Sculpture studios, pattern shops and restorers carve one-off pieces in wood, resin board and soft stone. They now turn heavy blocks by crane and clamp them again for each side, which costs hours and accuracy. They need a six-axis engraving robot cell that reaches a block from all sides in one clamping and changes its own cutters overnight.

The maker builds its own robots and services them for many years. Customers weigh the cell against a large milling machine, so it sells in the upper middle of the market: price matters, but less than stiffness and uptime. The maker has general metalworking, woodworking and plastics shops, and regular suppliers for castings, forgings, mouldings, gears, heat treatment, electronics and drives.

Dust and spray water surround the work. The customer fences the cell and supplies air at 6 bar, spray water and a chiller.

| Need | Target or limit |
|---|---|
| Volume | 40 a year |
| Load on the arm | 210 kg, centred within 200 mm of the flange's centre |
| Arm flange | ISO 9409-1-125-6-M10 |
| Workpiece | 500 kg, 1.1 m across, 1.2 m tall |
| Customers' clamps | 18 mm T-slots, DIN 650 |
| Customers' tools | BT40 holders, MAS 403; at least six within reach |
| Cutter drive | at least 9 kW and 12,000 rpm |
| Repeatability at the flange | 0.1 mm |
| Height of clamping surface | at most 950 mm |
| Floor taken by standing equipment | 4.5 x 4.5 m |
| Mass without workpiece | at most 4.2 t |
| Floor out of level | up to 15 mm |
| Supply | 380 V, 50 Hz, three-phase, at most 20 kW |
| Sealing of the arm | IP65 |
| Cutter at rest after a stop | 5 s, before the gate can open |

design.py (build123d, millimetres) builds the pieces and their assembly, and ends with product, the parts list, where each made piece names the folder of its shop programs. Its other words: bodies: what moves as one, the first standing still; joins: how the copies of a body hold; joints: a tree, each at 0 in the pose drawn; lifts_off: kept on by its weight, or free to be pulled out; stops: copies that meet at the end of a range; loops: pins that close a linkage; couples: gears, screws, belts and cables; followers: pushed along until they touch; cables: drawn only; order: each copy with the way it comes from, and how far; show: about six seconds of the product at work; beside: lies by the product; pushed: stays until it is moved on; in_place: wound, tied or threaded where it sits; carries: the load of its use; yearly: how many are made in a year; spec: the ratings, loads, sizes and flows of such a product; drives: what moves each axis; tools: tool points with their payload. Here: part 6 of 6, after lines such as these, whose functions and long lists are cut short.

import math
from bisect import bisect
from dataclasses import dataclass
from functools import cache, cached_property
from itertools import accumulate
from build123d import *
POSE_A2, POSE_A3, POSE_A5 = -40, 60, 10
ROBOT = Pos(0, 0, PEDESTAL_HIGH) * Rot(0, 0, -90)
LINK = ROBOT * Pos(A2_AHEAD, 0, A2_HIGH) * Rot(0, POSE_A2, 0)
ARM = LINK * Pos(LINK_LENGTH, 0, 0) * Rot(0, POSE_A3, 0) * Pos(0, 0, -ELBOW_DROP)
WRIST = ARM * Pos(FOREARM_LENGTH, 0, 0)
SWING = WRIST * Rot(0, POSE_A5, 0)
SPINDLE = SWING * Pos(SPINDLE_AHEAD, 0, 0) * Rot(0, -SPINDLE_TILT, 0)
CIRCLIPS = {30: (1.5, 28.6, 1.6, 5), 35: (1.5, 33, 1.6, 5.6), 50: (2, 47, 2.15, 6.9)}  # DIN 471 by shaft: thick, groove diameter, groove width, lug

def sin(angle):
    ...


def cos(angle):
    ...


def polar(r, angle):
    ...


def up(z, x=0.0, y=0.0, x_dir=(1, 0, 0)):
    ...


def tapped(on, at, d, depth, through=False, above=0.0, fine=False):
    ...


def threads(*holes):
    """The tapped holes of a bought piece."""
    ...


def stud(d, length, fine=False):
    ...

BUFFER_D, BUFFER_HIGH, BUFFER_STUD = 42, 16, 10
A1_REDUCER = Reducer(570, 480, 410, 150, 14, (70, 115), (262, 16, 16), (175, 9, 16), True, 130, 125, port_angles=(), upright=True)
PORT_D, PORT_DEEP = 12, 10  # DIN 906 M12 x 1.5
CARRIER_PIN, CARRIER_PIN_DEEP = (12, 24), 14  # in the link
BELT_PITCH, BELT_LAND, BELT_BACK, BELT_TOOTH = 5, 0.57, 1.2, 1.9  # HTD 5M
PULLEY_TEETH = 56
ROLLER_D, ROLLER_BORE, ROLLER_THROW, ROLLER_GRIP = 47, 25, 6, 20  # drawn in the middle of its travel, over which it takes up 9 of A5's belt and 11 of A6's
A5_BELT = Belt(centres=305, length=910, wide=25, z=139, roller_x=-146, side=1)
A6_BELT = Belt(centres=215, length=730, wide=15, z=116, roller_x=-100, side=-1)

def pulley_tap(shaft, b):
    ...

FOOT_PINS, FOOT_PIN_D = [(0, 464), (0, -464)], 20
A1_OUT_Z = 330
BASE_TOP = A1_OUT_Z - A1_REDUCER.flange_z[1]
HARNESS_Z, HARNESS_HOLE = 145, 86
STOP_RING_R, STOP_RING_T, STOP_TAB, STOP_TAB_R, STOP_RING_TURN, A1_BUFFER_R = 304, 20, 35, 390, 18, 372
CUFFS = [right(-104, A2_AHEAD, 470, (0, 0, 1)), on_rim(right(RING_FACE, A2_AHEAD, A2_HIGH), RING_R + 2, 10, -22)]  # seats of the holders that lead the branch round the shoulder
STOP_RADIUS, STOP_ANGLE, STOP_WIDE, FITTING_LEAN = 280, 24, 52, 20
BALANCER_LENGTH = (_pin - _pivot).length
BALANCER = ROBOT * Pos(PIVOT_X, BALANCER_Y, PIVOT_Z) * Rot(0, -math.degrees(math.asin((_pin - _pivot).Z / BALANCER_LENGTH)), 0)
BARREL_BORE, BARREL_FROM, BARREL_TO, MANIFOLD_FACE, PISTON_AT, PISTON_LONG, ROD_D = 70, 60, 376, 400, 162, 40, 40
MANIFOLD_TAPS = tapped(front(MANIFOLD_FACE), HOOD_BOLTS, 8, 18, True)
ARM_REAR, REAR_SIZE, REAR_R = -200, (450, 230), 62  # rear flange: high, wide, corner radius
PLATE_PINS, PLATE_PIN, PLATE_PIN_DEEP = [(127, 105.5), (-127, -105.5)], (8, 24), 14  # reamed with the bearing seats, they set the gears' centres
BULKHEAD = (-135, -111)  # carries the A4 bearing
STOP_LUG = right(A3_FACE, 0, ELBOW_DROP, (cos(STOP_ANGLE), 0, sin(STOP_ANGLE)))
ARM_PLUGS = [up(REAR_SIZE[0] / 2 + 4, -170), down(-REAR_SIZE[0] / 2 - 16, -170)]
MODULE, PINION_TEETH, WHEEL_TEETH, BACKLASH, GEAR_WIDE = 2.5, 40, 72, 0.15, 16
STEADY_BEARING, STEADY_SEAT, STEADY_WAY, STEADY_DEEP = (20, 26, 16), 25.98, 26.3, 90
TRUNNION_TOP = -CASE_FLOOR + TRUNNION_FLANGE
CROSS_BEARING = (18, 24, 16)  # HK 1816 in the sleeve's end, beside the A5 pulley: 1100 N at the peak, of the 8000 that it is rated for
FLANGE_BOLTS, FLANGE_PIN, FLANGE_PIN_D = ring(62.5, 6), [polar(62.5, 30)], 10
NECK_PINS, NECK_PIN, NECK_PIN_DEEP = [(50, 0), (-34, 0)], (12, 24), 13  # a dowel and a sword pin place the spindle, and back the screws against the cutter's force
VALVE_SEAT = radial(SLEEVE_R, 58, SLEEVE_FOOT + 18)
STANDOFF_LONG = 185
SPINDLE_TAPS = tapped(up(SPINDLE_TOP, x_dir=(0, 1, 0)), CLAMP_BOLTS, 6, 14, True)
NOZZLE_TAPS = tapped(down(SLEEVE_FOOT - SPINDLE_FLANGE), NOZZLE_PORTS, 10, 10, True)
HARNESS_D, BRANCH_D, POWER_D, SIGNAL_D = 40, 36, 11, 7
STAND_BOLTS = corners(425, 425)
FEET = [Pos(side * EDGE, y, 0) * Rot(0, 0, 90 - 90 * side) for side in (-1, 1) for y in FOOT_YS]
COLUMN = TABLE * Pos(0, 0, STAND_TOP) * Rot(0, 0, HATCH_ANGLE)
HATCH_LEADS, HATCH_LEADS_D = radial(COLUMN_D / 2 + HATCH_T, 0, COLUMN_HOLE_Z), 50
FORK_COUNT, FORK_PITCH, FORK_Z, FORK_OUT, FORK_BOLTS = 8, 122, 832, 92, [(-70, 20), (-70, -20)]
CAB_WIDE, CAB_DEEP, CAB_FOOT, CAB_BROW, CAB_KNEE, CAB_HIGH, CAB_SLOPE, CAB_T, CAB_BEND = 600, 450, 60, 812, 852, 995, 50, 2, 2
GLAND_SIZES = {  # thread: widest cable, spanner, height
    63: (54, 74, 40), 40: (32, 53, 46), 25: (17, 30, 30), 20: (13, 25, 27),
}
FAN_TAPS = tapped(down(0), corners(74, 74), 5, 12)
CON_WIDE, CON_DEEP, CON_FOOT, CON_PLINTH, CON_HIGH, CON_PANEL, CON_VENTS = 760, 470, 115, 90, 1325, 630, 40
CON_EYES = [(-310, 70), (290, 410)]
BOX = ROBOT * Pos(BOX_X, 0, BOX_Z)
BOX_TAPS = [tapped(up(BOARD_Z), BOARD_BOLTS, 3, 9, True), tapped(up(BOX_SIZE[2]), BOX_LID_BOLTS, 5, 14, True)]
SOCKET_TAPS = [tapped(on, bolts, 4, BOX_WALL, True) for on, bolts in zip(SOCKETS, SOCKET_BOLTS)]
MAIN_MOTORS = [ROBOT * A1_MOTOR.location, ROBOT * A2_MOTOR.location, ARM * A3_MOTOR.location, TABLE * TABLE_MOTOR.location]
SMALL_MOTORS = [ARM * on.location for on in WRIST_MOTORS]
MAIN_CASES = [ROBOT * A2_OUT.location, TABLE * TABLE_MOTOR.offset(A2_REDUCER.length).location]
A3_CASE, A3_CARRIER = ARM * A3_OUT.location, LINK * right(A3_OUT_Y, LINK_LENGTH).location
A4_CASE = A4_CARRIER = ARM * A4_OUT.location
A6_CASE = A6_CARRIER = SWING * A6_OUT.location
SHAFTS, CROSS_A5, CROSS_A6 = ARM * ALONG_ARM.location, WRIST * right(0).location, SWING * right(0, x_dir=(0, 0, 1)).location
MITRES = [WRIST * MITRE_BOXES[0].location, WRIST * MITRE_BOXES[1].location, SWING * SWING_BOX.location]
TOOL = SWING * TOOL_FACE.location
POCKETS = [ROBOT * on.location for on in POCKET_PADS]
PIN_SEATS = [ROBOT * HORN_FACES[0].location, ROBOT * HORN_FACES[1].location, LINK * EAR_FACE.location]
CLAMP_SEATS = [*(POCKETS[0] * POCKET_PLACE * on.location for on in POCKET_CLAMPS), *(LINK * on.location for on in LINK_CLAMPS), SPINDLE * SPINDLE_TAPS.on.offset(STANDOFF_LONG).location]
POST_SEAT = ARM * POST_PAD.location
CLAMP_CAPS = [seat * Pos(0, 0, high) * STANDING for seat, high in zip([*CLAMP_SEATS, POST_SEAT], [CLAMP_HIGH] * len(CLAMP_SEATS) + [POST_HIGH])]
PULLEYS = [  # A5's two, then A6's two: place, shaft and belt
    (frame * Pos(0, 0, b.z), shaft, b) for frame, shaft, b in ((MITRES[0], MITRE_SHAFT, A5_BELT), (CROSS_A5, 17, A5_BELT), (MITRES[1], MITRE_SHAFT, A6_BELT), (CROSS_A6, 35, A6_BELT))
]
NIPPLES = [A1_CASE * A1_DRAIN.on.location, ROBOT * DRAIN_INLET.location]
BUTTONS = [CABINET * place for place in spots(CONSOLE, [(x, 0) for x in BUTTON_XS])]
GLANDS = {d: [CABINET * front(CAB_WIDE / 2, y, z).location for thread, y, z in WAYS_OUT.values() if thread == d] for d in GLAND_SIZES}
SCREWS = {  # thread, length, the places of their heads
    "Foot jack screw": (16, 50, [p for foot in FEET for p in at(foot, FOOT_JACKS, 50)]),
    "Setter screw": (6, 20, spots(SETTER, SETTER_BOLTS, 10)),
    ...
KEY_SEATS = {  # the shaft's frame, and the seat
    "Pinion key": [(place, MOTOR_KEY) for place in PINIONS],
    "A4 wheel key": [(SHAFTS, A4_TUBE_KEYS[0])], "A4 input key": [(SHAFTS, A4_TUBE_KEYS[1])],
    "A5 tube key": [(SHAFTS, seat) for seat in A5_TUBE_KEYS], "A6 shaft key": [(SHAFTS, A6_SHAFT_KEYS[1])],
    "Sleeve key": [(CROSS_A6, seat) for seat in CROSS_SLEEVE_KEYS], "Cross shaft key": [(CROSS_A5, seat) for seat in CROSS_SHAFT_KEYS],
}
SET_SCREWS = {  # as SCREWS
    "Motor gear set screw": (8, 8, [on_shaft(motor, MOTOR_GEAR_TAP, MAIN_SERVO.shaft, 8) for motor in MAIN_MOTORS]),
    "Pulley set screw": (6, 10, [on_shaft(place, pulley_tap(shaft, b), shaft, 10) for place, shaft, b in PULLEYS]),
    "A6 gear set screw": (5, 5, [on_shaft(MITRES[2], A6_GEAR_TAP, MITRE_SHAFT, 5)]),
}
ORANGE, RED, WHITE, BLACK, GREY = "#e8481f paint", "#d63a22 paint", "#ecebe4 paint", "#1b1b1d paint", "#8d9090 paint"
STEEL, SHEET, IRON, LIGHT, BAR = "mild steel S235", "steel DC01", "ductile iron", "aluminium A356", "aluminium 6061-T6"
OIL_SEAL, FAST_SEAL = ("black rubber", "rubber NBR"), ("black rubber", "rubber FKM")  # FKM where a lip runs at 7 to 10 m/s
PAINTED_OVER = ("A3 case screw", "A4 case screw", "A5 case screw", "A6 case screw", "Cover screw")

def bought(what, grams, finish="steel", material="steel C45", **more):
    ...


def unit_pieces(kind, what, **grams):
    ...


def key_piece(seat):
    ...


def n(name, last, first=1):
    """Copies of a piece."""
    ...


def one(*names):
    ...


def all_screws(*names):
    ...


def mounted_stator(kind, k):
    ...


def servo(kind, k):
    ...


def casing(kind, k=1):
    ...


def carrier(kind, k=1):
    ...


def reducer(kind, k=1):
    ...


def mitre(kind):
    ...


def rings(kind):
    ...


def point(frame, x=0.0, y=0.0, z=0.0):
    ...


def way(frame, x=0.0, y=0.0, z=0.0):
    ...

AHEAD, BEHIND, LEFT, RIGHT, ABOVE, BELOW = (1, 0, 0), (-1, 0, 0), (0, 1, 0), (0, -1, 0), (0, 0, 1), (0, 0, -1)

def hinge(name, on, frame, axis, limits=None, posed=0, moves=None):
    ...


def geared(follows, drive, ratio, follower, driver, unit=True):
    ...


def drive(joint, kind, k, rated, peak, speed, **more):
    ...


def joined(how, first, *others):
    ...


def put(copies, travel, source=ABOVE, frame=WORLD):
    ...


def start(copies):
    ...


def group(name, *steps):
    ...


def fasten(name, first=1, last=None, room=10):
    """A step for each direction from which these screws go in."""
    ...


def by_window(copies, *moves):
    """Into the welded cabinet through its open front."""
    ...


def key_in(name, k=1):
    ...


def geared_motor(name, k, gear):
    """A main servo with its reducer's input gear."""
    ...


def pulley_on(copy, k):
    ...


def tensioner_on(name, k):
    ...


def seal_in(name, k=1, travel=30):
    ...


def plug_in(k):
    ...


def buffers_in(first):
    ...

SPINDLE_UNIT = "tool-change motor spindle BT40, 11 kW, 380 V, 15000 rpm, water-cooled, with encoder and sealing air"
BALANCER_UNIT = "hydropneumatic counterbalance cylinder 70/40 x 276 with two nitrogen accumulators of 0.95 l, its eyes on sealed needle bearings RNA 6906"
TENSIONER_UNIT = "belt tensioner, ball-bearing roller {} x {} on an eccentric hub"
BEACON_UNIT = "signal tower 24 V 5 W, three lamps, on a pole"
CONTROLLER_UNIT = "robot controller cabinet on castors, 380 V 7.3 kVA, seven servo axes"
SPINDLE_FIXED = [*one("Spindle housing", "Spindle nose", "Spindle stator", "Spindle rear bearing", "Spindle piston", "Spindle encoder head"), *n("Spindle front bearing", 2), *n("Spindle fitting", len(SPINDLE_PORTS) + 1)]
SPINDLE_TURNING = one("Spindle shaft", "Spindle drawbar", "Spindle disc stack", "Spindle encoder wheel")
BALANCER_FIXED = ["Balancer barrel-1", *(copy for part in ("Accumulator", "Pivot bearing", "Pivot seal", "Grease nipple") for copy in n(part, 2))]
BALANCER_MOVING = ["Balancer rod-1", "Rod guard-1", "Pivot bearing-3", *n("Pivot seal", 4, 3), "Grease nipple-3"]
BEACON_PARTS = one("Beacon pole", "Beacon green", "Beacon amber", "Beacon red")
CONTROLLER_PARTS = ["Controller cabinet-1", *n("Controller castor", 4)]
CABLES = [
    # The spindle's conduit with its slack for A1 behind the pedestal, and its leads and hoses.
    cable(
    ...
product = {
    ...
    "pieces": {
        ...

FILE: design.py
        **unit_pieces("Sleeve bearing", "ball bearing 6006-2RS, 30 x 55 x 13", outer=50, inner=65),
        **unit_pieces("Swing bearing", "ball bearing 61912-2RS, 60 x 85 x 13", outer=80, inner=120),
        "Steady bearing": bought("drawn cup needle bearing HK 2016-2RS, {} x {} x {}".format(*STEADY_BEARING), 18),
        "Cross bearing": bought("drawn cup needle bearing HK 1816-2RS, {} x {} x {}".format(*CROSS_BEARING), 17),
        **{name: bought(f"timing pulley round-tooth 5 mm, {PULLEY_TEETH} teeth, {b.face} wide, steel, {form}bore {shaft} with keyway and set screw hole", grams, threads=threads(pulley_tap(shaft, b)))
           for (name, form, grams), (_, shaft, b) in zip((("Driving pulley", "flanged, ", 1350), ("A5 pulley", "", 1310), ("A6 driving pulley", "", 870), ("A6 pulley", "flanged, ", 780)), PULLEYS)},
        **{name: bought(f"timing belt round-tooth 5 mm, glass cord, {b.wide} wide, endless, {b.length} long, {b.length // BELT_PITCH} teeth", grams, "black rubber", "rubber")
           for name, b, grams in (("A5 belt", A5_BELT, 80), ("A6 belt", A6_BELT, 40))},
        **unit_pieces("Tensioner", TENSIONER_UNIT.format(ROLLER_D, A5_BELT.face), hub=105, roller=220),
        **unit_pieces("A6 tensioner", TENSIONER_UNIT.format(ROLLER_D, A6_BELT.face), hub=75, roller=140),
        **{name: bought(f"shaft circlip DIN 471 {shaft} x {CIRCLIPS[shaft][0]:g}", grams, "blackened steel", "spring steel") for name, shaft, grams in (("A4 circlip", 50, 10), ("A5 circlip", 35, 4), ("Sleeve circlip", 30, 3.3))},
        "Retainer": bought("washer DIN 9021 M6, 6.4 x 18 x 1.6", 2.8, "zinc steel"),
        **{name: key_piece(seats[0][1]) for name, seats in KEY_SEATS.items()},
        "Balancer barrel": bought(BALANCER_UNIT, 24000, BLACK, threads=threads(MANIFOLD_TAPS)),
        "Accumulator": bought(BALANCER_UNIT, 2900, BLACK),
        "Balancer rod": bought(BALANCER_UNIT, 8400, "chrome"),
        "Pivot bearing": bought(BALANCER_UNIT, 130, "steel", "bearing steel 100Cr6"),
        "Pivot seal": bought(BALANCER_UNIT, 8, *OIL_SEAL),
        "Rod guard": bought(BALANCER_UNIT, 110, *OIL_SEAL),
        "Grease nipple": bought(BALANCER_UNIT, 3, "zinc steel"),
        "Buffer": bought(f"rubber buffer {BUFFER_D} x {BUFFER_HIGH} with M8 stud", 35, "black rubber", "rubber", threads=stud(8, BUFFER_STUD)),
        "Grease plug": bought("screw plug DIN 908 M16 x 1.5 with sealing ring", 25, "zinc steel", threads=stud(16, 12, True)),
        "Oil plug": bought("taper screw plug DIN 906 M12 x 1.5", 7, "zinc steel", threads=stud(PORT_D, PORT_DEEP, True)),
        "Breather plug": bought("breather plug M16 x 1.5 with filter and sealing ring", 65, "brass", "brass C360", threads=stud(16, 12, True)),
        "Hose nipple": bought("swivel hose end DN 8 with taper thread M12 x 1.5", 40, "zinc steel", threads=stud(PORT_D, PORT_DEEP, True)),
        "Eye bolt": bought("eye bolt DIN 580 M12", 180, ORANGE, threads=stud(12, 20)),
        "Harness fitting": bought(f"flanged conduit bend NW 40, {FITTING_LEAN} degrees", 90, "black plastic", "PA6"),
        "Conduit cuff": bought(f"conduit holder NW {BRANCH_D} with M8 stud", 60, "black plastic", "PA6", threads=stud(8, BUFFER_STUD)),
        "Harness grommet": bought(f"rubber sleeve grommet for a hole of {HARNESS_HOLE}", 50, "black rubber", "rubber EPDM"),
        "Column grommet": bought(f"split rubber grommet for a hole of {HATCH_LEADS_D}, two cables", 29, "black rubber", "rubber EPDM"),
        "Connector box": bought("cast aluminium junction box 130 x 360 x 170, IP65", 2900, BLACK, LIGHT, threads=threads(*BOX_TAPS, *SOCKET_TAPS)),
        "Connector box lid": bought("junction box lid 130 x 360 with gasket", 620, BLACK, LIGHT),
        "Motor connector": bought("heavy-duty connector X30, size 24 B, six modules of 3 poles 40 A 690 V and 4 poles 10 A, with earth contact, keyed", 780, GREY, LIGHT),
        "Data connector": bought("heavy-duty connector X31, size 10 B, 18 poles 10 A, keyed", 430, GREY, LIGHT),
        "Foot pin": {"bought": f"ISO2338 {FOOT_PIN_D}x40"},
        **{
            name: bought("relieved locating pin {} r6 x {}, hardened and ground".format(*size), grams)
            for name, size, grams in (("Sword pin", (FOOT_PIN_D, 40), 82), ("Carrier pin", CARRIER_PIN, 19), ("Plate sword pin", PLATE_PIN, 8), ("Neck sword pin", NECK_PIN, 19))
        },
        "Flange pin": {"bought": f"ISO2338 {FLANGE_PIN_D}x20"},
        **{name: {"bought": "ISO2338 {}x{}".format(*size)} for name, size in (("Plate pin", PLATE_PIN), ("Neck pin", NECK_PIN))},

        "Spindle housing": bought(SPINDLE_UNIT, 11000, BLACK, BAR, threads=threads(SPINDLE_TAPS)),
        "Spindle nose": bought(SPINDLE_UNIT, 10500, threads=threads(NOZZLE_TAPS)),
        "Spindle stator": bought(SPINDLE_UNIT, 11500, "copper", "copper"),
        "Spindle front bearing": bought(SPINDLE_UNIT, 420),
        "Spindle rear bearing": bought(SPINDLE_UNIT, 300),
        "Spindle piston": bought(SPINDLE_UNIT, 500, "aluminium", BAR),
        "Spindle shaft": bought(SPINDLE_UNIT, 10500),
        "Spindle drawbar": bought(SPINDLE_UNIT, 950),
        "Spindle disc stack": bought(SPINDLE_UNIT, 800),
        "Spindle encoder wheel": bought(SPINDLE_UNIT, 65),
        "Spindle encoder head": bought(SPINDLE_UNIT, 15, "aluminium", BAR),
        "Spindle fitting": bought(SPINDLE_UNIT, 50, "chrome"),
        "Nozzle": bought("jointed coolant nozzle 1/4 inch, M10 stud", 18, "#2848c0 plastic", "acetal (POM)", threads=stud(10, 8)),
        "Coolant valve": bought("coolant flow valve, block type", 90, BLACK, BAR),
        "Standoff": bought(f"round standoff M6 male-female, 14 x {STANDOFF_LONG}, steel", 220, "zinc steel", threads=stud(6, 12) + threads(tapped(up(STANDOFF_LONG), [(0, 0)], 6, 16))),
        "Tool holder": bought("collet chuck BT40-ER32 with pull stud and 12 mm cutter", 1400),
        "Fork washer": {"bought": "ISO7089 M6", "finish": "blackened steel"},
        "Stand washer": {"bought": "ISO7089 M20", "finish": "blackened steel"},
        "Tool setter": bought("tool length setter 24 V, on a pillar", 2400, BLACK),

        "Cabinet foot": bought("cabinet foot 50 x 60, M12 stud", 160, "blackened steel", threads=stud(12, -18)),
        **{name: {"bought": f"ISO4032 M{d}", "finish": "zinc steel"} for name, d in (("Rack lock nut", 16), ("Foot nut", 12), ("Earth nut", 6), ("Air valve nut", 3))},
        "Earth stud": {"bought": "STUD M6x12"},
        "Earth washer": {"bought": "ISO7089 M6"},
        "Earth bar": bought("earth terminal bar, six ways of 16 mm2", 180, "brass", "brass C360"),
        "Main switch": bought("main switch 3-pole 63 A 690 V, for a hole of 22", 260, "grey plastic", "PC", threads=stud(22, -10)),
        "Switch handle": bought("lockable handle for a main switch", 70, "red plastic", "PC", threads=threads(tapped(up(12), [(0, 0)], 22, 12))),
        **{f"{name} breaker": bought(f"circuit breaker 3-pole C {amps} A 400 V", 360, "light grey plastic", "PC") for name, amps in (("Spindle", 40), ("Controller", 25), ("Supply", 4))},
        "Air valve": bought("pneumatic solenoid valve 3/2, G1/8, 24 V DC 3 W, closed at rest", 120, "aluminium", BAR),
        "Water valve": bought("solenoid valve 2/2 for water, G1/8, 24 V DC 5 W, IP65, closed at rest", 230, "brass", "brass CW617N"),
        "Air regulator": bought("miniature air regulator G1/8, set to 1.5 bar", 90, "aluminium", BAR),
        "Inverter": bought("closed-loop spindle inverter 15 kW 380 V 32 A, with encoder input, spindle orientation, brake chopper, safe torque off, heat sink and fan", 6500, "dark grey plastic", "PC-ABS"),
        "Braking resistor": bought("braking resistor 40 ohm 300 W, aluminium-cased, with thermal cut-out", 550, "aluminium", BAR),
        "Standstill monitor": bought("two-channel safe standstill monitor 24 V, for motors to 690 V", 170, "yellow plastic", "PC"),
        "Power supply": bought("power supply 380 V to 24 V 10 A, short-circuit proof", 1000, "aluminium", BAR),
        "Safety relay": bought("configurable safety relay 24 V, 10 two-channel inputs, 8 safe outputs of 2 A with timers", 300, "yellow plastic", "PC"),
        "Bus module": bought("fieldbus I/O module 24 V, 16 inputs, 16 outputs of 0.5 A, 2 analogue outputs", 250, "light grey plastic", "PC"),
        "Contactor": bought("contactor 3-pole 40 A, coil 24 V", 600, "grey plastic", "PC"),
        "Fan": bought("axial fan 172 x 55, 24 V 20 W, 400 m3/h, with finger guard", 750, "black plastic", "PA6", threads=threads(FAN_TAPS)),
        "Fan grille": bought("louvred fan grille 190 with filter mat and gasket", 130, "light grey plastic", "ABS"),
        **{f"Gland M{d}": bought(f"{kind}, M{d} x 1.5", d, "black plastic", "PA6", threads=stud(d, 10, True))
           for d, kind in zip(GLAND_SIZES, ("conduit fitting for conduit 52", "cable gland for cable 22 to 32", "cable gland for cable 9 to 17", "cable gland for cable 7 to 13"))},
        **{f"Gland nut M{d}": bought(f"panel nut M{d} x 1.5", round(d / 5), "black plastic", "PA6", threads=threads(tapped(up(-CAB_T), [(0, 0)], d, 6, fine=True))) for d in GLAND_SIZES},
        "Key switch": bought("key switch 22 mm, 24 V 3 A", 70, "brass", "PC", threads=stud(22, 45)),
        "Stop button": bought("emergency stop button 22 mm, two NC contacts, 24 V 3 A", 70, "red plastic", "PC", threads=stud(22, 45)),
        "Start button": bought("push button 22 mm, 24 V 3 A", 45, "black plastic", "PC", threads=stud(22, 45)),
        "Button nut": bought("panel nut M22 x 1", 4, "black plastic", "PA6", threads=threads(tapped(up(-CAB_T), [(0, 0)], 22, 6))),
        "Beacon pole": bought(BEACON_UNIT, 300, "light grey plastic", "PC", threads=stud(18, 14)),
        "Beacon green": bought(BEACON_UNIT, 50, "#17402a plastic", "PC"),

        "Beacon amber": bought(BEACON_UNIT, 50, "#8a3210 plastic", "PC"),
        "Beacon red": bought(BEACON_UNIT, 50, "#7a1518 plastic", "PC"),
        "Beacon nut": bought("panel nut M18 x 1", 8, "zinc steel", threads=threads(tapped(up(-CAB_T), [(0, 0)], 18, 6))),
        "Controller cabinet": bought(CONTROLLER_UNIT, 180000, WHITE, SHEET, threads=threads(tapped(up(CON_HIGH), CON_EYES, 12, 22))),
        "Controller castor": bought(CONTROLLER_UNIT, 1200, "zinc steel"),
        "Controller eye": bought("eye bolt DIN 580 M12", 180, "zinc steel", threads=stud(12, 20)),
        **{name: {"bought": f"ISO{4017 if d > 20 else 4762} M{d}x{length}", "finish": ORANGE if name in PAINTED_OVER else "blackened steel"} for name, (d, length, _) in SCREWS.items()},
        **{name: {"bought": f"ISO4026 M{d}x{length}", "finish": "blackened steel"} for name, (d, length, _) in SET_SCREWS.items()},
    },
    "bodies": {
        "frame": ["Base-1"],
        "stop ring": ["Stop ring-1"],
        "carousel": [
            *one("Carousel", "Eye bolt", "Breather plug", "A1 reducer centre gear", "A1 tube seal", "Stop pin"), *n("Buffer", 8, 7), *n("Conduit cuff", 2), *carrier("A1"), *casing("Main"), *mounted_stator("Main", 1), *mounted_stator("Main", 2),
            *n("Pocket plate", 2), *n("Fork pocket", 2), *n("Horn pin", 2), *n("Pin screw", 6), *n("Conduit clamp", 2), *n("Clamp cap", 2), *n("Cap screw", 4),
            *all_screws("A1 carrier screw", "A2 case screw", "Pocket screw", "Pocket clamp screw"),
        ],
        "link": [
            *one("Link arm", "Rod pin"), "Stop pin-2", *carrier("Main"), *carrier("A3"), *n("Pin screw", 9, 7), *n("Conduit clamp", 4, 3), *n("Clamp screw", 4), *n("Clamp cap", 4, 3), *n("Cap screw", 8, 5),
            *all_screws("A2 carrier screw", "A3 carrier screw"),
        ],
        "forearm": [
            *one("Forearm", "Motor plate", "Harness fitting", "Conduit post", "A4 bearing outer", "A5 bearing outer", "A3 reducer input seal"), *n("A4 tube seal", 2), *one("Plate pin", "Plate sword pin"), *casing("A3"), *casing("A4"), *mounted_stator("Main", 3),
            *mounted_stator("Wrist", 1), *mounted_stator("Wrist", 2), *mounted_stator("Wrist", 3), *n("Buffer", 2), *n("Grease plug", 2), "Oil plug-2", *n("Retainer", 6), "Clamp cap-6", *n("Cap screw", 12, 11),
            *all_screws("A3 case screw", "A4 case screw", "Plate screw", "Fitting screw", "Retainer screw", "Post screw"),
        ],
        "wrist": [
            *one("Wrist housing", "Belt cover", "Cover cap", "Reducer cap", "Trunnion", "Sleeve bearing outer", "Swing bearing inner", "A5 mitre housing", "A6 mitre housing", "A5 belt", "A6 belt"),
            *one("Wrist neck seal", "Tensioner hub", "Tensioner roller", "A6 tensioner hub", "A6 tensioner roller"), *carrier("A4"), *casing("A5"), "Carrier pin-1", *n("Buffer", 4, 3), *n("Mitre screw", 8),
            *all_screws("A4 carrier screw", "Trunnion screw", "A5 case screw", "Cover screw", "Tensioner screw"),
        ],
        "swing": [*one("Swing body", "Swing bearing outer", "Swing mitre housing", "A5 input seal"), "Carrier pin-2", *carrier("A5"), *casing("A6"), *n("Mitre screw", 12, 9), *all_screws("A5 carrier screw", "A6 case screw")],
        "flange": [
            *one("Tool flange", "Flange pin", "Spindle neck", "Spindle sleeve", "Spindle shroud", "Coolant valve"), *carrier("A6"), *SPINDLE_FIXED, *one("Neck pin", "Neck sword pin"), *n("Nozzle", 6), *n("Standoff", 2),
            "Conduit clamp-5", *n("Clamp screw", 6, 5), "Clamp cap-5", *n("Cap screw", 10, 9), *all_screws("A6 carrier screw", "Neck screw", "Sleeve screw", "Shroud screw", "Valve screw", "Spindle screw"),
        ],
        "spindle": SPINDLE_TURNING,
        "table": ["Table top-1", "Oil plug-3", *carrier("Main", 2), *all_screws("Table top screw")],
        "balancer": [*BALANCER_FIXED, "Balancer hood-1", *all_screws("Hood screw")],
        "balancer rod": BALANCER_MOVING,
        "A1 rotor": ["Main servo rotor-1", "A1 reducer input-1", "Motor gear set screw-1"],
        "A2 rotor": ["Main servo rotor-2", "Main reducer input-1", "Motor gear set screw-2"],
        "A3 rotor": ["Main servo rotor-3", "A3 reducer input-1", "Motor gear set screw-3"],
        "table rotor": ["Main servo rotor-4", "Main reducer input-2", "Motor gear set screw-4"],
        "A4 rotor": one("Wrist servo rotor", "A4 pinion", "Pinion key", "A4 pinion screw"),
        "A4 shaft": one("A4 tube", "A4 wheel", "A4 wheel key", "A4 input key", "A4 bearing inner", "A4 circlip", "A4 wheel seal", "A4 reducer input"),
        "A5 rotor": ["Wrist servo rotor-2", "A5 pinion-1", "Pinion key-2", "A5 pinion screw-1"],
        "A5 shaft": [*one("A5 tube", "A5 wheel", "A5 bearing inner", "A5 circlip", "A6 shaft seal", "A5 mitre input"), *n("Steady bearing", 2), *n("A5 tube key", 2)],
        "A5 belt shaft": one("A5 mitre output", "Driving pulley", "Pulley set screw"),
        "A5 cross shaft": [*one("Cross shaft", "A5 pulley", "A5 reducer input", "Cross shaft screw"), *n("Cross shaft key", 2), "Pulley set screw-2"],
        "A6 rotor": ["Wrist servo rotor-3", "Pinion key-3", *one("A6 shaft", "A6 shaft key", "A6 mitre input")],
        "A6 belt shaft": ["A6 mitre output-1", "A6 driving pulley-1", "Pulley set screw-3"],
        "A6 sleeve": [*one("Cross sleeve", "A6 pulley", "Cross bearing", "Sleeve circlip", "Sleeve bearing inner", "Swing mitre input"), *n("Sleeve key", 2), "Pulley set screw-4"],
        "A6 input": one("Swing mitre output", "A6 reducer input", "A6 gear set screw"),
    },
    "joins": [
        *(join for k in (1, 2) for join in (
            *joined("weld", f"Rail-{k}", *n("Foot", 4 * k, 4 * k - 3), *n("Gusset", 4 * k, 4 * k - 3), *n("Cross tube", 4), *n("Leg", 2 * k, 2 * k - 1), *n("Tube cap", 2 * k, 2 * k - 1), f"Diagonal-{k}", f"Brace-{k}", "Deck-1"),
            *joined("weld", f"Crown tube-{k}", *n("Cross tube", 6, 5), *n("Leg", 2 * k, 2 * k - 1), *n("Tube cap", 2 * k + 4, 2 * k + 3), f"Diagonal-{k}", "Top plate-1"),
            *joined("weld", f"Brace-{k}", f"Leg-{2 * k}"),
            *joined("weld", f"Fork pocket-{k}", f"Pocket plate-{k}"),
            *joined("weld", f"Tray rim-{k}", "Tray floor-1"),
            *joined("weld", f"Rack post-{k}", f"Rack foot-{k}", f"Rack tie-{k}", f"Rack gusset-{k}", "Rack beam-1", "Rack rung-1"),
            *joined("weld", f"Rack tie-{k}", f"Tie plate-{k}", f"Rack gusset-{k}", "Rack rung-2"),
        )),
        *([f"Gusset-{k}", f"Foot-{k}", "weld"] for k in range(1, len(FEET) + 1)),
        *joined("weld", "Top plate-1", *n("Cross tube", 6, 5)),
        *joined("weld", "Deck-1", *n("Cross tube", 4, 3)),
        *joined("weld", "Column-1", "Stand plate-1", "Column head-1"),
        *joined("weld", "Tray rim-1", "Tray rim-2"),
        *joined("weld", "Tray floor-1", "Tray collar-1", "Tray drain-1"),
        *joined("weld", "Rack beam-1", *n("Rack cap", 2), "Fork bar-1"),
        *(join for side in one("Cabinet side", "Cabinet gland side") for join in joined("weld", side, *one("Cabinet shell", "Cabinet floor", "Cabinet frame", "Mounting plate"))),
        *joined("weld", "Rail-1", *n("Tie pad", 2)),
        # The dowels are m6 in H7 holes and the stud clinches itself; they and the seals' rims are drawn at their nominal size
        *joined("press", "Top plate-1", "Foot pin-1", "Sword pin-1"),
        *joined("press", "Carousel-1", "Stop pin-1", "A1 tube seal-1"),
        *joined("press", "A1 reducer case-1", *n("A1 floor cap", len(A1_REDUCER.carrier_bolts))),
        *joined("press", "Link arm-1", "Stop pin-2"),
        *joined("press", "Forearm-1", *one("Plate pin", "Plate sword pin"), *n("A4 tube seal", 2)),
        *joined("press", "Wrist housing-1", "Carrier pin-1", "Wrist neck seal-1"),
        *joined("press", "Belt cover-1", "Cover cap-1"),
        *joined("press", "Spindle neck-1", *one("Neck pin", "Neck sword pin")),
        *joined("press", "A4 wheel-1", "A4 wheel seal-1"),
        *joined("press", "Tool flange-1", "Flange pin-1"),
        *joined("press", "Cabinet panel-1", "Earth stud-1"),
        *joined("press", "A4 tube-1", "A4 bearing inner-1"),
        *joined("press", "A5 tube-1", "A5 wheel-1", "A5 bearing inner-1", *n("Steady bearing", 2), "A6 shaft seal-1"),
        *joined("press", "Cross sleeve-1", "Sleeve bearing inner-1", "Cross bearing-1"),
        *joined("press", "Trunnion-1", "Sleeve bearing outer-1"),
        *joined("press", "Swing body-1", "Swing bearing outer-1", "Carrier pin-2", "A5 input seal-1"),
        *joined("press", "Connector box-1", "Harness grommet-1"),
        *joined("press", "Column hatch-1", "Column grommet-1"),
        *joined("snap", "A4 circlip-1", "A4 tube-1"),
        *joined("snap", "A5 circlip-1", "A5 tube-1"),
        *joined("snap", "Sleeve circlip-1", "Cross sleeve-1"),
        *([f"Tool holder-{k}", f"Tool fork-{k}", "snap"] for k in (1, 2, 3)),
    ],
    # With the spindle and its conduit on, the controller narrows the ranges of A3 to A6, and keeps tool and harness off arm, table and pedestal
    # A3's fold is given with the spindle on; without it the controller allows 147
    "joints": [
        hinge("A1", "frame", ROBOT * Pos(0, 0, A1_OUT_Z), BELOW, (-185, 185), moves="carousel"),
        hinge("A2", "carousel", MAIN_CASES[0], BELOW, (-140, -5), POSE_A2, "link"),
        hinge("A3", "link", A3_CASE, BELOW, (-120, 144), POSE_A3, "forearm"),
        hinge("A4", "forearm", A4_CASE, ABOVE, (-350, 350), moves="wrist"),
        hinge("A5", "wrist", WRIST, LEFT, (-125, 125), POSE_A5, "swing"),
        hinge("A6", "swing", A6_CASE, ABOVE, (-350, 350), moves="flange"),
        hinge("stop ring", "frame", ROBOT * Pos(0, 0, BASE_TOP), ABOVE, (-STOP_RING_TURN, STOP_RING_TURN)) | {"lifts_off": True},
        hinge("spindle", "flange", SPINDLE, BELOW),
        hinge("table", "frame", MAIN_CASES[1], ABOVE),
        hinge("balancer", "carousel", BALANCER, LEFT, (-3, 32)),
        {"name": "balancer rod", "type": "slide", "on": "balancer", "moves": "balancer rod", "at": point(BALANCER, PISTON_AT), "axis": way(BALANCER, *AHEAD), "range": [BARREL_FROM - PISTON_AT, BARREL_TO - PISTON_AT - PISTON_LONG]},
        *(hinge(f"{name} rotor", on, motor, ABOVE) for name, on, motor in zip(("A1", "A2", "A3", "table", "A4", "A5", "A6"), ("carousel", "carousel", "forearm", "frame", "forearm", "forearm", "forearm"), MAIN_MOTORS + SMALL_MOTORS)),
        hinge("A4 shaft", "forearm", SHAFTS * Pos(0, 0, BULKHEAD[0]), ABOVE),
        hinge("A5 shaft", "forearm", SHAFTS * Pos(0, 0, ARM_REAR), ABOVE),
        hinge("A5 belt shaft", "wrist", MITRES[0], ABOVE),
        hinge("A5 cross shaft", "wrist", CROSS_A5, ABOVE),
        hinge("A6 belt shaft", "wrist", MITRES[1], ABOVE),
        hinge("A6 sleeve", "wrist", CROSS_A5 * Pos(0, 0, TRUNNION_TOP), ABOVE),
        hinge("A6 input", "swing", MITRES[2], ABOVE),
    ],
    "stops": [{"joint": "stop ring", "at": side * STOP_RING_TURN, "between": ["Stop ring-1", f"Buffer-{k}"]} for side, k in ((1, 5), (-1, 6))],
    "followers": [{"joint": "stop ring", "between": ["Stop ring-1", "Stop pin-1"], "pushed": True}],
    "loops": [{"between": ["balancer rod", "link"], "at": point(BALANCER, BALANCER_LENGTH), "axis": way(BALANCER, *LEFT)}],
    # A4's turn also turns A5 and A6 a little, and A5's turns A6, which the controller corrects; the couples leave this out
    "couples": [
        geared("A1 rotor", "A1", 185, "A1 reducer input-1", "A1 reducer carrier-1"),
        geared("A2 rotor", "A2", 235, "Main reducer input-1", "Main reducer carrier-1"),
        geared("A3 rotor", "A3", 210, "A3 reducer input-1", "A3 reducer carrier-1"),
        geared("table rotor", "table", 235, "Main reducer input-2", "Main reducer carrier-2"),
        geared("A4 shaft", "A4", 81, "A4 reducer input-1", "A4 reducer carrier-1"),
        geared("A4 rotor", "A4 shaft", -WHEEL_TEETH / PINION_TEETH, "A4 pinion-1", "A4 wheel-1", unit=False),
        geared("A5 cross shaft", "A5", -81, "A5 reducer input-1", "A5 reducer carrier-1"),
        {"follows": "A5 belt shaft", "drive": "A5 cross shaft", "between": ["Driving pulley-1", "A5 pulley-1"], "belt": "A5 belt-1"},
        geared("A5 shaft", "A5 belt shaft", 1, "A5 mitre input-1", "A5 mitre output-1"),
        geared("A5 rotor", "A5 shaft", -WHEEL_TEETH / PINION_TEETH, "A5 pinion-1", "A5 wheel-1", unit=False),
        geared("A6 input", "A6", 121, "A6 reducer input-1", "A6 reducer carrier-1"),
        geared("A6 sleeve", "A6 input", 1, "Swing mitre input-1", "Swing mitre output-1"),
        {"follows": "A6 belt shaft", "drive": "A6 sleeve", "between": ["A6 driving pulley-1", "A6 pulley-1"], "belt": "A6 belt-1"},
        geared("A6 rotor", "A6 belt shaft", 1, "A6 mitre input-1", "A6 mitre output-1"),
    ],
    # Motor torque times ratio, times 0.85 on the main axes and 0.72 to 0.8 in the wrist; A3's peak is what its reducer bears.
    "drives": [
        drive("A1", "Main", 1, 4100, 12000, 120), drive("A2", "Main", 2, 5200, 16000, 115), drive("A3", "Main", 3, 4600, 9300, 112), drive("table", "Main", 4, 5200, 16000, 60),
        drive("A4", "Wrist", 1, 1100, 2800, 179), drive("A5", "Wrist", 2, 1000, 2500, 172, **{"with": "A4"}), drive("A6", "Wrist", 3, 870, 2200, 220, **{"with": "A5"}),
        {"joint": "spindle", "by": ["Spindle stator-1", "Spindle shaft-1"], "rated": 17.5, "peak": 21, "speed": 15000 * 6},
    ],
    "tools": [{"on": "Tool flange-1", "at": point(TOOL), "payload_kg": 210}],
    "carries": [{"on": ["Table top-1"], "newtons": 5000}],
    # Rails: 380 V three-phase, 63 A, from the mains by the main switch to three breakers; 24 V, 10 A, from the power supply; on the resolver board, 12 V, 5 V and 3.3 V from the controller's 24 V, 0.5 A.
    # The 40 A breaker feeds the inverter through both contactors, the 25 A one the controller, the 4 A one the power supply.
    # Earth: from the mains cable to the earth bar on the mounting plate, and from there to inverter, panel, controller, and the pedestal with the arm.
    # A1 to A3 (40 A peak) and A4 to A6 (16 A peak): the controller's servo drives, by X30 and the harness. Each motor has its own module and its own lead of 4 x 2.5 mm2, with 2 x 0.75 for its 24 V brake.
    # Resolvers of A1 to A6: a tracking converter each on the resolver board, which reports all six angles by X31, 8000 times a second. Table motor, brake and resolver: the controller's seventh drive, by two floor cables.
    # Spindle, 28 A: the inverter, by the conduit, which also carries the encoder's lead to the inverter, the sensors' lead, release air, sealing air, cooling water and spray water.
    # The cabinet's two fans, 0.8 A each: the power supply.
    # Into the safety relay: stop button, key switch, start button, the spindle's thermal switch and the standstill monitor; by the signal cable, the controller's and its pendant's stop; by the gate cable, both channels of the gate's switch and of the stop button at the gate.
    # Any stop, or an open gate, stops the controller's drives by the signal cable, shuts both valves and makes the inverter brake: 4 N m put the spindle's 10 kJ into the resistor in 3 s. After 4 s the relay drops safe torque off and both contactors.
    # The relay frees the gate's lock (0.3 A) and feeds the release valve only while the monitor finds the spindle at rest, and feeds the water valve only with the gate locked.
    # The bus module is the controller's, by the bus cable. It gives the inverter run, direction, speed (0 to 10 V) and orient, and reads its at-speed, in-position and fault lines; the resistor's cut-out trips the inverter.
    # It also reads the drawbar's sensors and the tool setter, drives the beacon, and asks the safety relay for each valve. For a tool change the water is shut off and the spindle held in position; the sealing air always flows.
    # The site gives filtered air at 6 bar, spray water and a chiller, and fences the cell, with a locking switch and a stop button at the gate; the hoses and the gate cable end on the floor
    # Each cable is drawn as one, whatever its cores, and without its lugs and plugs
    "cables": CABLES,
    "order": [
        start(n("Foot", len(FEET))), put(n("Rail", 2), 200), put(n("Cross tube", 4), 200), put(n("Gusset", len(FEET)), 200), put(n("Leg", 4), 100), put(n("Diagonal", 2), 800),
        put(n("Crown tube", 2), 100), put(n("Cross tube", 6, 5), 200), put(n("Brace", 2), 900),
        put(n("Tube cap", 8)[::2], 50, LEFT), put(n("Tube cap", 8)[1::2], 50, RIGHT), put("Top plate-1", 100), put("Deck-1", 100), put(n("Tie pad", 2), 30, BEHIND), put(one("Foot pin", "Sword pin"), 40),
        *fasten("Foot jack screw"), put("Earth washer-1", 10), *fasten("Earth screw"),

        group("stand", start("Stand plate-1"), put("Column-1", 50), put("Column head-1", 50)),
        put("@stand", 100), put(n("Stand washer", len(STAND_BOLTS)), 20), *fasten("Stand screw"), *fasten("Corner jack screw"), *fasten("Side jack screw"),
        geared_motor("table motor", 4, "Main reducer input-2"),
        group("table drive", start(reducer("Main", 2)), put("@table motor", 150, BELOW), *fasten("Main servo screw", 13, 16)),
        put("@table drive", 400), *fasten("Table case screw"), put("Column hatch-1", 50, AHEAD, COLUMN), *fasten("Hatch screw"), put("Column grommet-1", 30, AHEAD, COLUMN),
        group("tray", start("Tray floor-1"), put("Tray collar-1", 50), put("Tray drain-1", 50, BELOW), put("Tray rim-1", 50), put("Tray rim-2", 200)),
        put("@tray", 120), *fasten("Tray screw", room=70), put("Table top-1", 120), *fasten("Table top screw", room=40), plug_in(3),

        group("carousel", start("Carousel-1"), seal_in("A1 tube seal"), put("Stop pin-1", 60, BELOW), *buffers_in(7)),
        group(
            "base", start("Base-1"), *buffers_in(5), put([*reducer("A1"), "A1 reducer centre gear-1"], 120), *fasten("A1 case screw"), put("Stop ring-1", 140),
            put("Connector box-1", 100), *fasten("Box screw"), start("Harness grommet-1") | {"path": [[0, 60, 0], [0, 0, 150]]}, put("Resolver board-1", 200), *fasten("Board screw"),
            put(one("Motor connector", "Data connector"), 50, BEHIND, BOX), *fasten("Socket screw"), put("Connector box lid-1", 30), *fasten("Lid screw"),
            put("@carousel", 150), *fasten("A1 carrier screw", room=120), put(n("A1 floor cap", len(A1_REDUCER.carrier_bolts)), 30, BELOW),
            *(put(f"Hose nipple-{k}", 30, ABOVE, place) for k, place in enumerate(NIPPLES, 1)), plug_in(1),
        ),
        put("@base", 100), *({"put": n("Foot bolt", 2 * k, 2 * k - 1), "path": [[0, 0, 80], [round(v) for v in (*polar(400, 90 * k - 135), 0)]]} for k in range(1, 5)),
        put("Base band-1", 460, RIGHT, ROBOT), put("Left base band-1", 460, LEFT, ROBOT), *fasten("Band screw"),
        geared_motor("A1 motor", 1, "A1 reducer input-1"), geared_motor("A2 motor", 2, "Main reducer input-1"), geared_motor("A3 motor", 3, "A3 reducer input-1"),
        put("Tool setter-1", 50), *fasten("Setter screw"), put("@A1 motor", 400), *fasten("Main servo screw", 1, 4), put(one("Eye bolt", "Breather plug"), 40),
        group("A2 drive", start(reducer("Main")), put("@A2 motor", 150, BELOW, MAIN_MOTORS[1]), *fasten("Main servo screw", 5, 8)),
        group("link", start("Link arm-1"), put("Stop pin-2", 60, LEFT, LINK)),
        put("@A2 drive", 500, RIGHT, ROBOT), *fasten("A2 case screw"), *(put(f"Conduit cuff-{k}", 30, ABOVE, ROBOT * on.location) for k, on in enumerate(CUFFS, 1)), put("@link", 450, RIGHT, ROBOT), *fasten("A2 carrier screw", room=150),
        group("balancer", start(BALANCER_FIXED + BALANCER_MOVING), put("Balancer hood-1", 950, AHEAD, BALANCER), *fasten("Hood screw", room=50)),
        put("@balancer", 500, ABOVE, BALANCER), *(put(pin, 150, ABOVE, seat) for pin, seat in zip([*n("Horn pin", 2), "Rod pin-1"], PIN_SEATS)), *fasten("Pin screw"),

        group("swing gearbox", start(mitre("Swing")), put("A6 reducer input-1", 30, AHEAD, SWING), *fasten("A6 gear set screw")),
        group("tool flange", start("Tool flange-1"), put("Flange pin-1", 20, AHEAD, SWING)),
        group(
            "swing", start("Swing body-1"), put("@swing gearbox", 220, AHEAD, SWING), *fasten("Mitre screw", 9, 12, 60), put(rings("Swing"), 30, RIGHT, SWING), seal_in("A5 input seal"),
            put(reducer("A6"), 80, AHEAD, SWING), *fasten("A6 case screw"), put("@tool flange", 30, AHEAD, SWING), *fasten("A6 carrier screw", room=20),
        ),
        group("cross shaft", start("Cross shaft-1"), key_in("Cross shaft key")),
        group(
            "sleeve", start("Cross sleeve-1"), put(rings("Sleeve"), 110, LEFT, WRIST), put("Sleeve circlip-1", 100, LEFT, WRIST), put("Cross bearing-1", 30, RIGHT, WRIST),
            key_in("Sleeve key"), key_in("Sleeve key", 2), *pulley_on("A6 pulley-1", 4), put("@cross shaft", 180, LEFT, WRIST),
        ),
        group("A6 gearbox", start(mitre("A6")), *pulley_on("A6 driving pulley-1", 3)),
        # A4's case screws stand loose in its flange from here on, and are driven when the wrist is on the forearm, with A4 turned to reach each
        group("A4 reducer", start([*reducer("A4"), "A4 reducer input-1"]), *fasten("A4 case screw")),
        group(
            "wrist", start("Wrist housing-1"), seal_in("Wrist neck seal"), put("Carrier pin-1", 30, BEHIND, WRIST),
            put(mitre("A5"), 200, RIGHT, WRIST), put("@A6 gearbox", 200, RIGHT, WRIST), *fasten("Mitre screw", 1, 8, 40), *buffers_in(3),
            put("@swing", 250, AHEAD, WRIST), put("Carrier pin-2", 70, LEFT, WRIST), put([*reducer("A5"), "A5 reducer input-1"], 80, LEFT, WRIST), *fasten("A5 carrier screw", room=30),
            put("Trunnion-1", 90, RIGHT, WRIST), *fasten("Trunnion screw", room=40),
            put("@sleeve", 300, RIGHT, WRIST), {"put": ["A6 belt-1"], "in_place": "wound"}, *tensioner_on("A6 tensioner", 2),
            *fasten("Cross shaft screw"), put("Reducer cap-1", 40, LEFT, WRIST), *fasten("A5 case screw", room=30), key_in("Cross shaft key", 2),
            *pulley_on("A5 pulley-1", 2), *pulley_on("Driving pulley-1", 1), {"put": ["A5 belt-1"], "in_place": "wound"}, *tensioner_on("Tensioner", 1),
            put("Belt cover-1", 40, RIGHT, WRIST), *fasten("Cover screw", room=20), put("Cover cap-1", 20, RIGHT, WRIST), put("@A4 reducer", 40, BEHIND, ARM), *fasten("A4 carrier screw"),
        ),
        group("A4 shaft", start("A4 tube-1"), put(rings("A4"), 60, BEHIND, ARM), key_in("A4 wheel key"), key_in("A4 input key")),
        group("A5 shaft", start("A5 tube-1"), put("Steady bearing-1", 110, BEHIND, ARM), put("Steady bearing-2", 110, AHEAD, ARM), key_in("A5 tube key"), put("A5 wheel-1", 60, BEHIND, ARM), key_in("A5 tube key", 2)),
        group(
            "motor plate", start("Motor plate-1"), put(rings("A5"), 30, AHEAD, ARM), put(n("Retainer", 6, 4), 10, AHEAD, ARM), *fasten("Retainer screw", 4, 6),
            put("@A5 shaft", 40, AHEAD, ARM), put("A5 circlip-1", 30, BEHIND, ARM), put("A6 shaft-1", 1130, BEHIND, ARM), seal_in("A6 shaft seal", 1, 60), key_in("A6 shaft key"), key_in("Pinion key", 3),
        ),
        *(step for k, axis in ((1, "A4"), (2, "A5")) for step in (
            group(f"{axis} pinion", start(f"{axis} pinion-1"), key_in("Pinion key", k)),
            group(f"{axis} motor", start(servo("Wrist", k)), put(f"@{axis} pinion", 60, AHEAD, ARM), *fasten(f"{axis} pinion screw")),
        )),
        group(
            "forearm", start("Forearm-1"), seal_in("A4 tube seal", 1, 110), seal_in("A4 tube seal", 2, 80), put(one("Plate pin", "Plate sword pin"), 30, BEHIND, ARM),
            put("@wrist", 80, AHEAD, ARM), put("@A4 shaft", 900, BEHIND, ARM), put(n("Retainer", 3), 80, BEHIND, ARM), *fasten("Retainer screw", 1, 3, 80),
            put("A4 wheel-1", 80, BEHIND, ARM), put("A4 circlip-1", 60, BEHIND, ARM), seal_in("A4 wheel seal", 1, 50), put("@motor plate", 1130, BEHIND, ARM), *fasten("Plate screw"),
            put("@A4 motor", 110, BEHIND, ARM), put("@A5 motor", 110, BEHIND, ARM), put(servo("Wrist", 3), 260, BEHIND, ARM), *fasten("Wrist servo screw"),
            put([*reducer("A3"), "A3 reducer input seal-1"], 120, RIGHT, ARM), *fasten("A3 case screw"), put("@A3 motor", 400, LEFT, ARM), *fasten("Main servo screw", 9, 12),
            *buffers_in(1), *(put(copy, 30, ABOVE, ARM * on.location) for copy, on in zip([*n("Grease plug", 2), "Harness fitting-1"], [*ARM_PLUGS, STOP_LUG])), *fasten("Fitting screw"), plug_in(2),
            put("Spindle neck-1", 30, ABOVE, TOOL), *fasten("Neck screw"), put(one("Neck pin", "Neck sword pin"), 30, AHEAD, SPINDLE), put("Spindle sleeve-1", 50, AHEAD, SPINDLE), *fasten("Sleeve screw", room=200),
            put("Spindle shroud-1", 300, BELOW, SPINDLE), *fasten("Shroud screw"), put("Coolant valve-1", 30, ABOVE, SPINDLE * VALVE_SEAT.location), *fasten("Valve screw"),
            put(SPINDLE_FIXED + SPINDLE_TURNING, 530, BELOW, SPINDLE), *fasten("Spindle screw"), put(n("Nozzle", 6), 20, BELOW, SPINDLE), put(n("Standoff", 2), 30, ABOVE, SPINDLE),
        ),
        put("@forearm", 150, LEFT, ROBOT), *fasten("A3 carrier screw", room=90),

        *(step for k, pad in enumerate(POCKETS, 1) for step in (
            group(f"pocket {k}", start(f"Pocket plate-{k}"), put(f"Fork pocket-{k}", 30, ABOVE, pad)), put(f"@pocket {k}", 60, ABOVE, pad), *fasten("Pocket screw", 2 * k - 1, 2 * k),
        )),
        *(put(copy, 30, ABOVE, seat) for copy, seat in zip([*n("Conduit clamp", 5), "Conduit post-1"], [*CLAMP_SEATS, POST_SEAT])), *fasten("Pocket clamp screw"), *fasten("Clamp screw"), *fasten("Post screw"),
        *(put(f"Clamp cap-{k}", 30, LEFT, cap) for k, cap in enumerate(CLAMP_CAPS, 1)), *fasten("Cap screw"),

        group(
            "rack", start(n("Rack foot", 2)), put(n("Rack post", 2), 50), put("Rack rung-1", 150, BEHIND), put(n("Rack tie", 2), 50, AHEAD), put("Rack rung-2", 150), put(n("Tie plate", 2), 30, AHEAD),
            put(n("Rack gusset", 2), 150, AHEAD), put("Rack beam-1", 50), put("Rack cap-1", 30, RIGHT), put("Rack cap-2", 30, LEFT), put("Fork bar-1", 30, AHEAD),
        ),
        put("@rack", 50, BEHIND), *fasten("Tie screw"), put(n("Rack lock nut", 2), 30), *fasten("Rack jack screw"), put(n("Tool fork", FORK_COUNT), 30), put(n("Fork washer", 2 * FORK_COUNT), 20), *fasten("Fork screw"), put(n("Tool holder", 3), 80, AHEAD),

        group("panel", start("Cabinet panel-1"), put("Earth stud-1", 20, RIGHT), put("Earth nut-1", 20, LEFT)),
        group(
            "cabinet", start("Cabinet shell-1"), put("Cabinet side-1", 30, BEHIND), *(put(copy, 620, AHEAD) for copy in one("Cabinet floor", "Cabinet frame", "Mounting plate")), put("Cabinet gland side-1", 30, AHEAD),
            by_window("Fan-1", (80, 0, 0)), by_window("Fan-2", (-80, 0, -60)), put("Fan grille-1", 30, BEHIND), put("Fan grille-2", 30, AHEAD), *fasten("Fan screw"),
            put([copy for d, places in GLANDS.items() for copy in n(f"Gland M{d}", len(places))], 30, AHEAD),
            by_window([copy for d, places in GLANDS.items() for copy in n(f"Gland nut M{d}", len(places))], (-120, 0, 0), (0, 0, 80)),
            by_window("Main switch-1", (-100, 0, 0)), put("Switch handle-1", 30, AHEAD), put(one("Air valve", "Water valve", "Air regulator"), 30, AHEAD), *fasten("Air valve screw"), by_window(n("Air valve nut", 6), (-120, 0, 0)),
            put(one("Key switch", "Stop button", "Start button"), 60, ABOVE, BUTTONS[0]), by_window(n("Button nut", 3), (0, 60 * sin(CAB_SLOPE), -60 * cos(CAB_SLOPE)), (0, 0, -250)),
            put(BEACON_PARTS, 30), by_window("Beacon nut-1", (0, 0, -20), (-120, 0, -350)),
            put([*one("Inverter", "Power supply", "Safety relay", "Bus module", "Spindle breaker", "Controller breaker", "Supply breaker", "Earth bar", "Standstill monitor", "Braking resistor"), *n("Contactor", 2)], CAB_DEEP, RIGHT),
            *fasten("Device screw", room=CAB_DEEP),
            put(n("Cabinet foot", 4), 30, BELOW), *(by_window([f"Foot nut-{k}" for k in pair], (0, 0, 16), (x, -25, 0), (0, 0, 50)) for pair, x in (((1, 4), -100), ((2, 3), 100))),
            put("@panel", 30, RIGHT), *fasten("Panel screw"),
        ),
        put("@cabinet", 100), put(CONTROLLER_PARTS, 100), put(n("Controller eye", 2), 40),
    ],
    "show": [
        {"move": {"A1": 35, "A2": -20, "A3": 20, "spindle": 360}, "seconds": 1.2},
        {"move": {"A1": 0, "A2": 8, "A3": 22, "A5": -30, "spindle": 1080}, "seconds": 1.4},
        {"move": {"A1": -6, "A2": 4, "A3": 30, "A4": 20, "A5": -34, "A6": -35, "table": 90, "spindle": 2160}, "seconds": 1.2},
        {"move": {"A1": 6, "A2": 10, "A3": 16, "A4": -20, "A5": -26, "A6": 35, "table": 200, "spindle": 3240}, "seconds": 1.4},
        {"move": {"A1": 0, "A2": 0, "A3": 0, "A4": 0, "A5": 0, "A6": 0, "spindle": 3600}, "seconds": 1.2},
    ],
    "beside": ["Cabinet shell-1", "Controller cabinet-1"],
    "spec": {"grams": 3700000, "volts": 380, "watts": 20000},
}
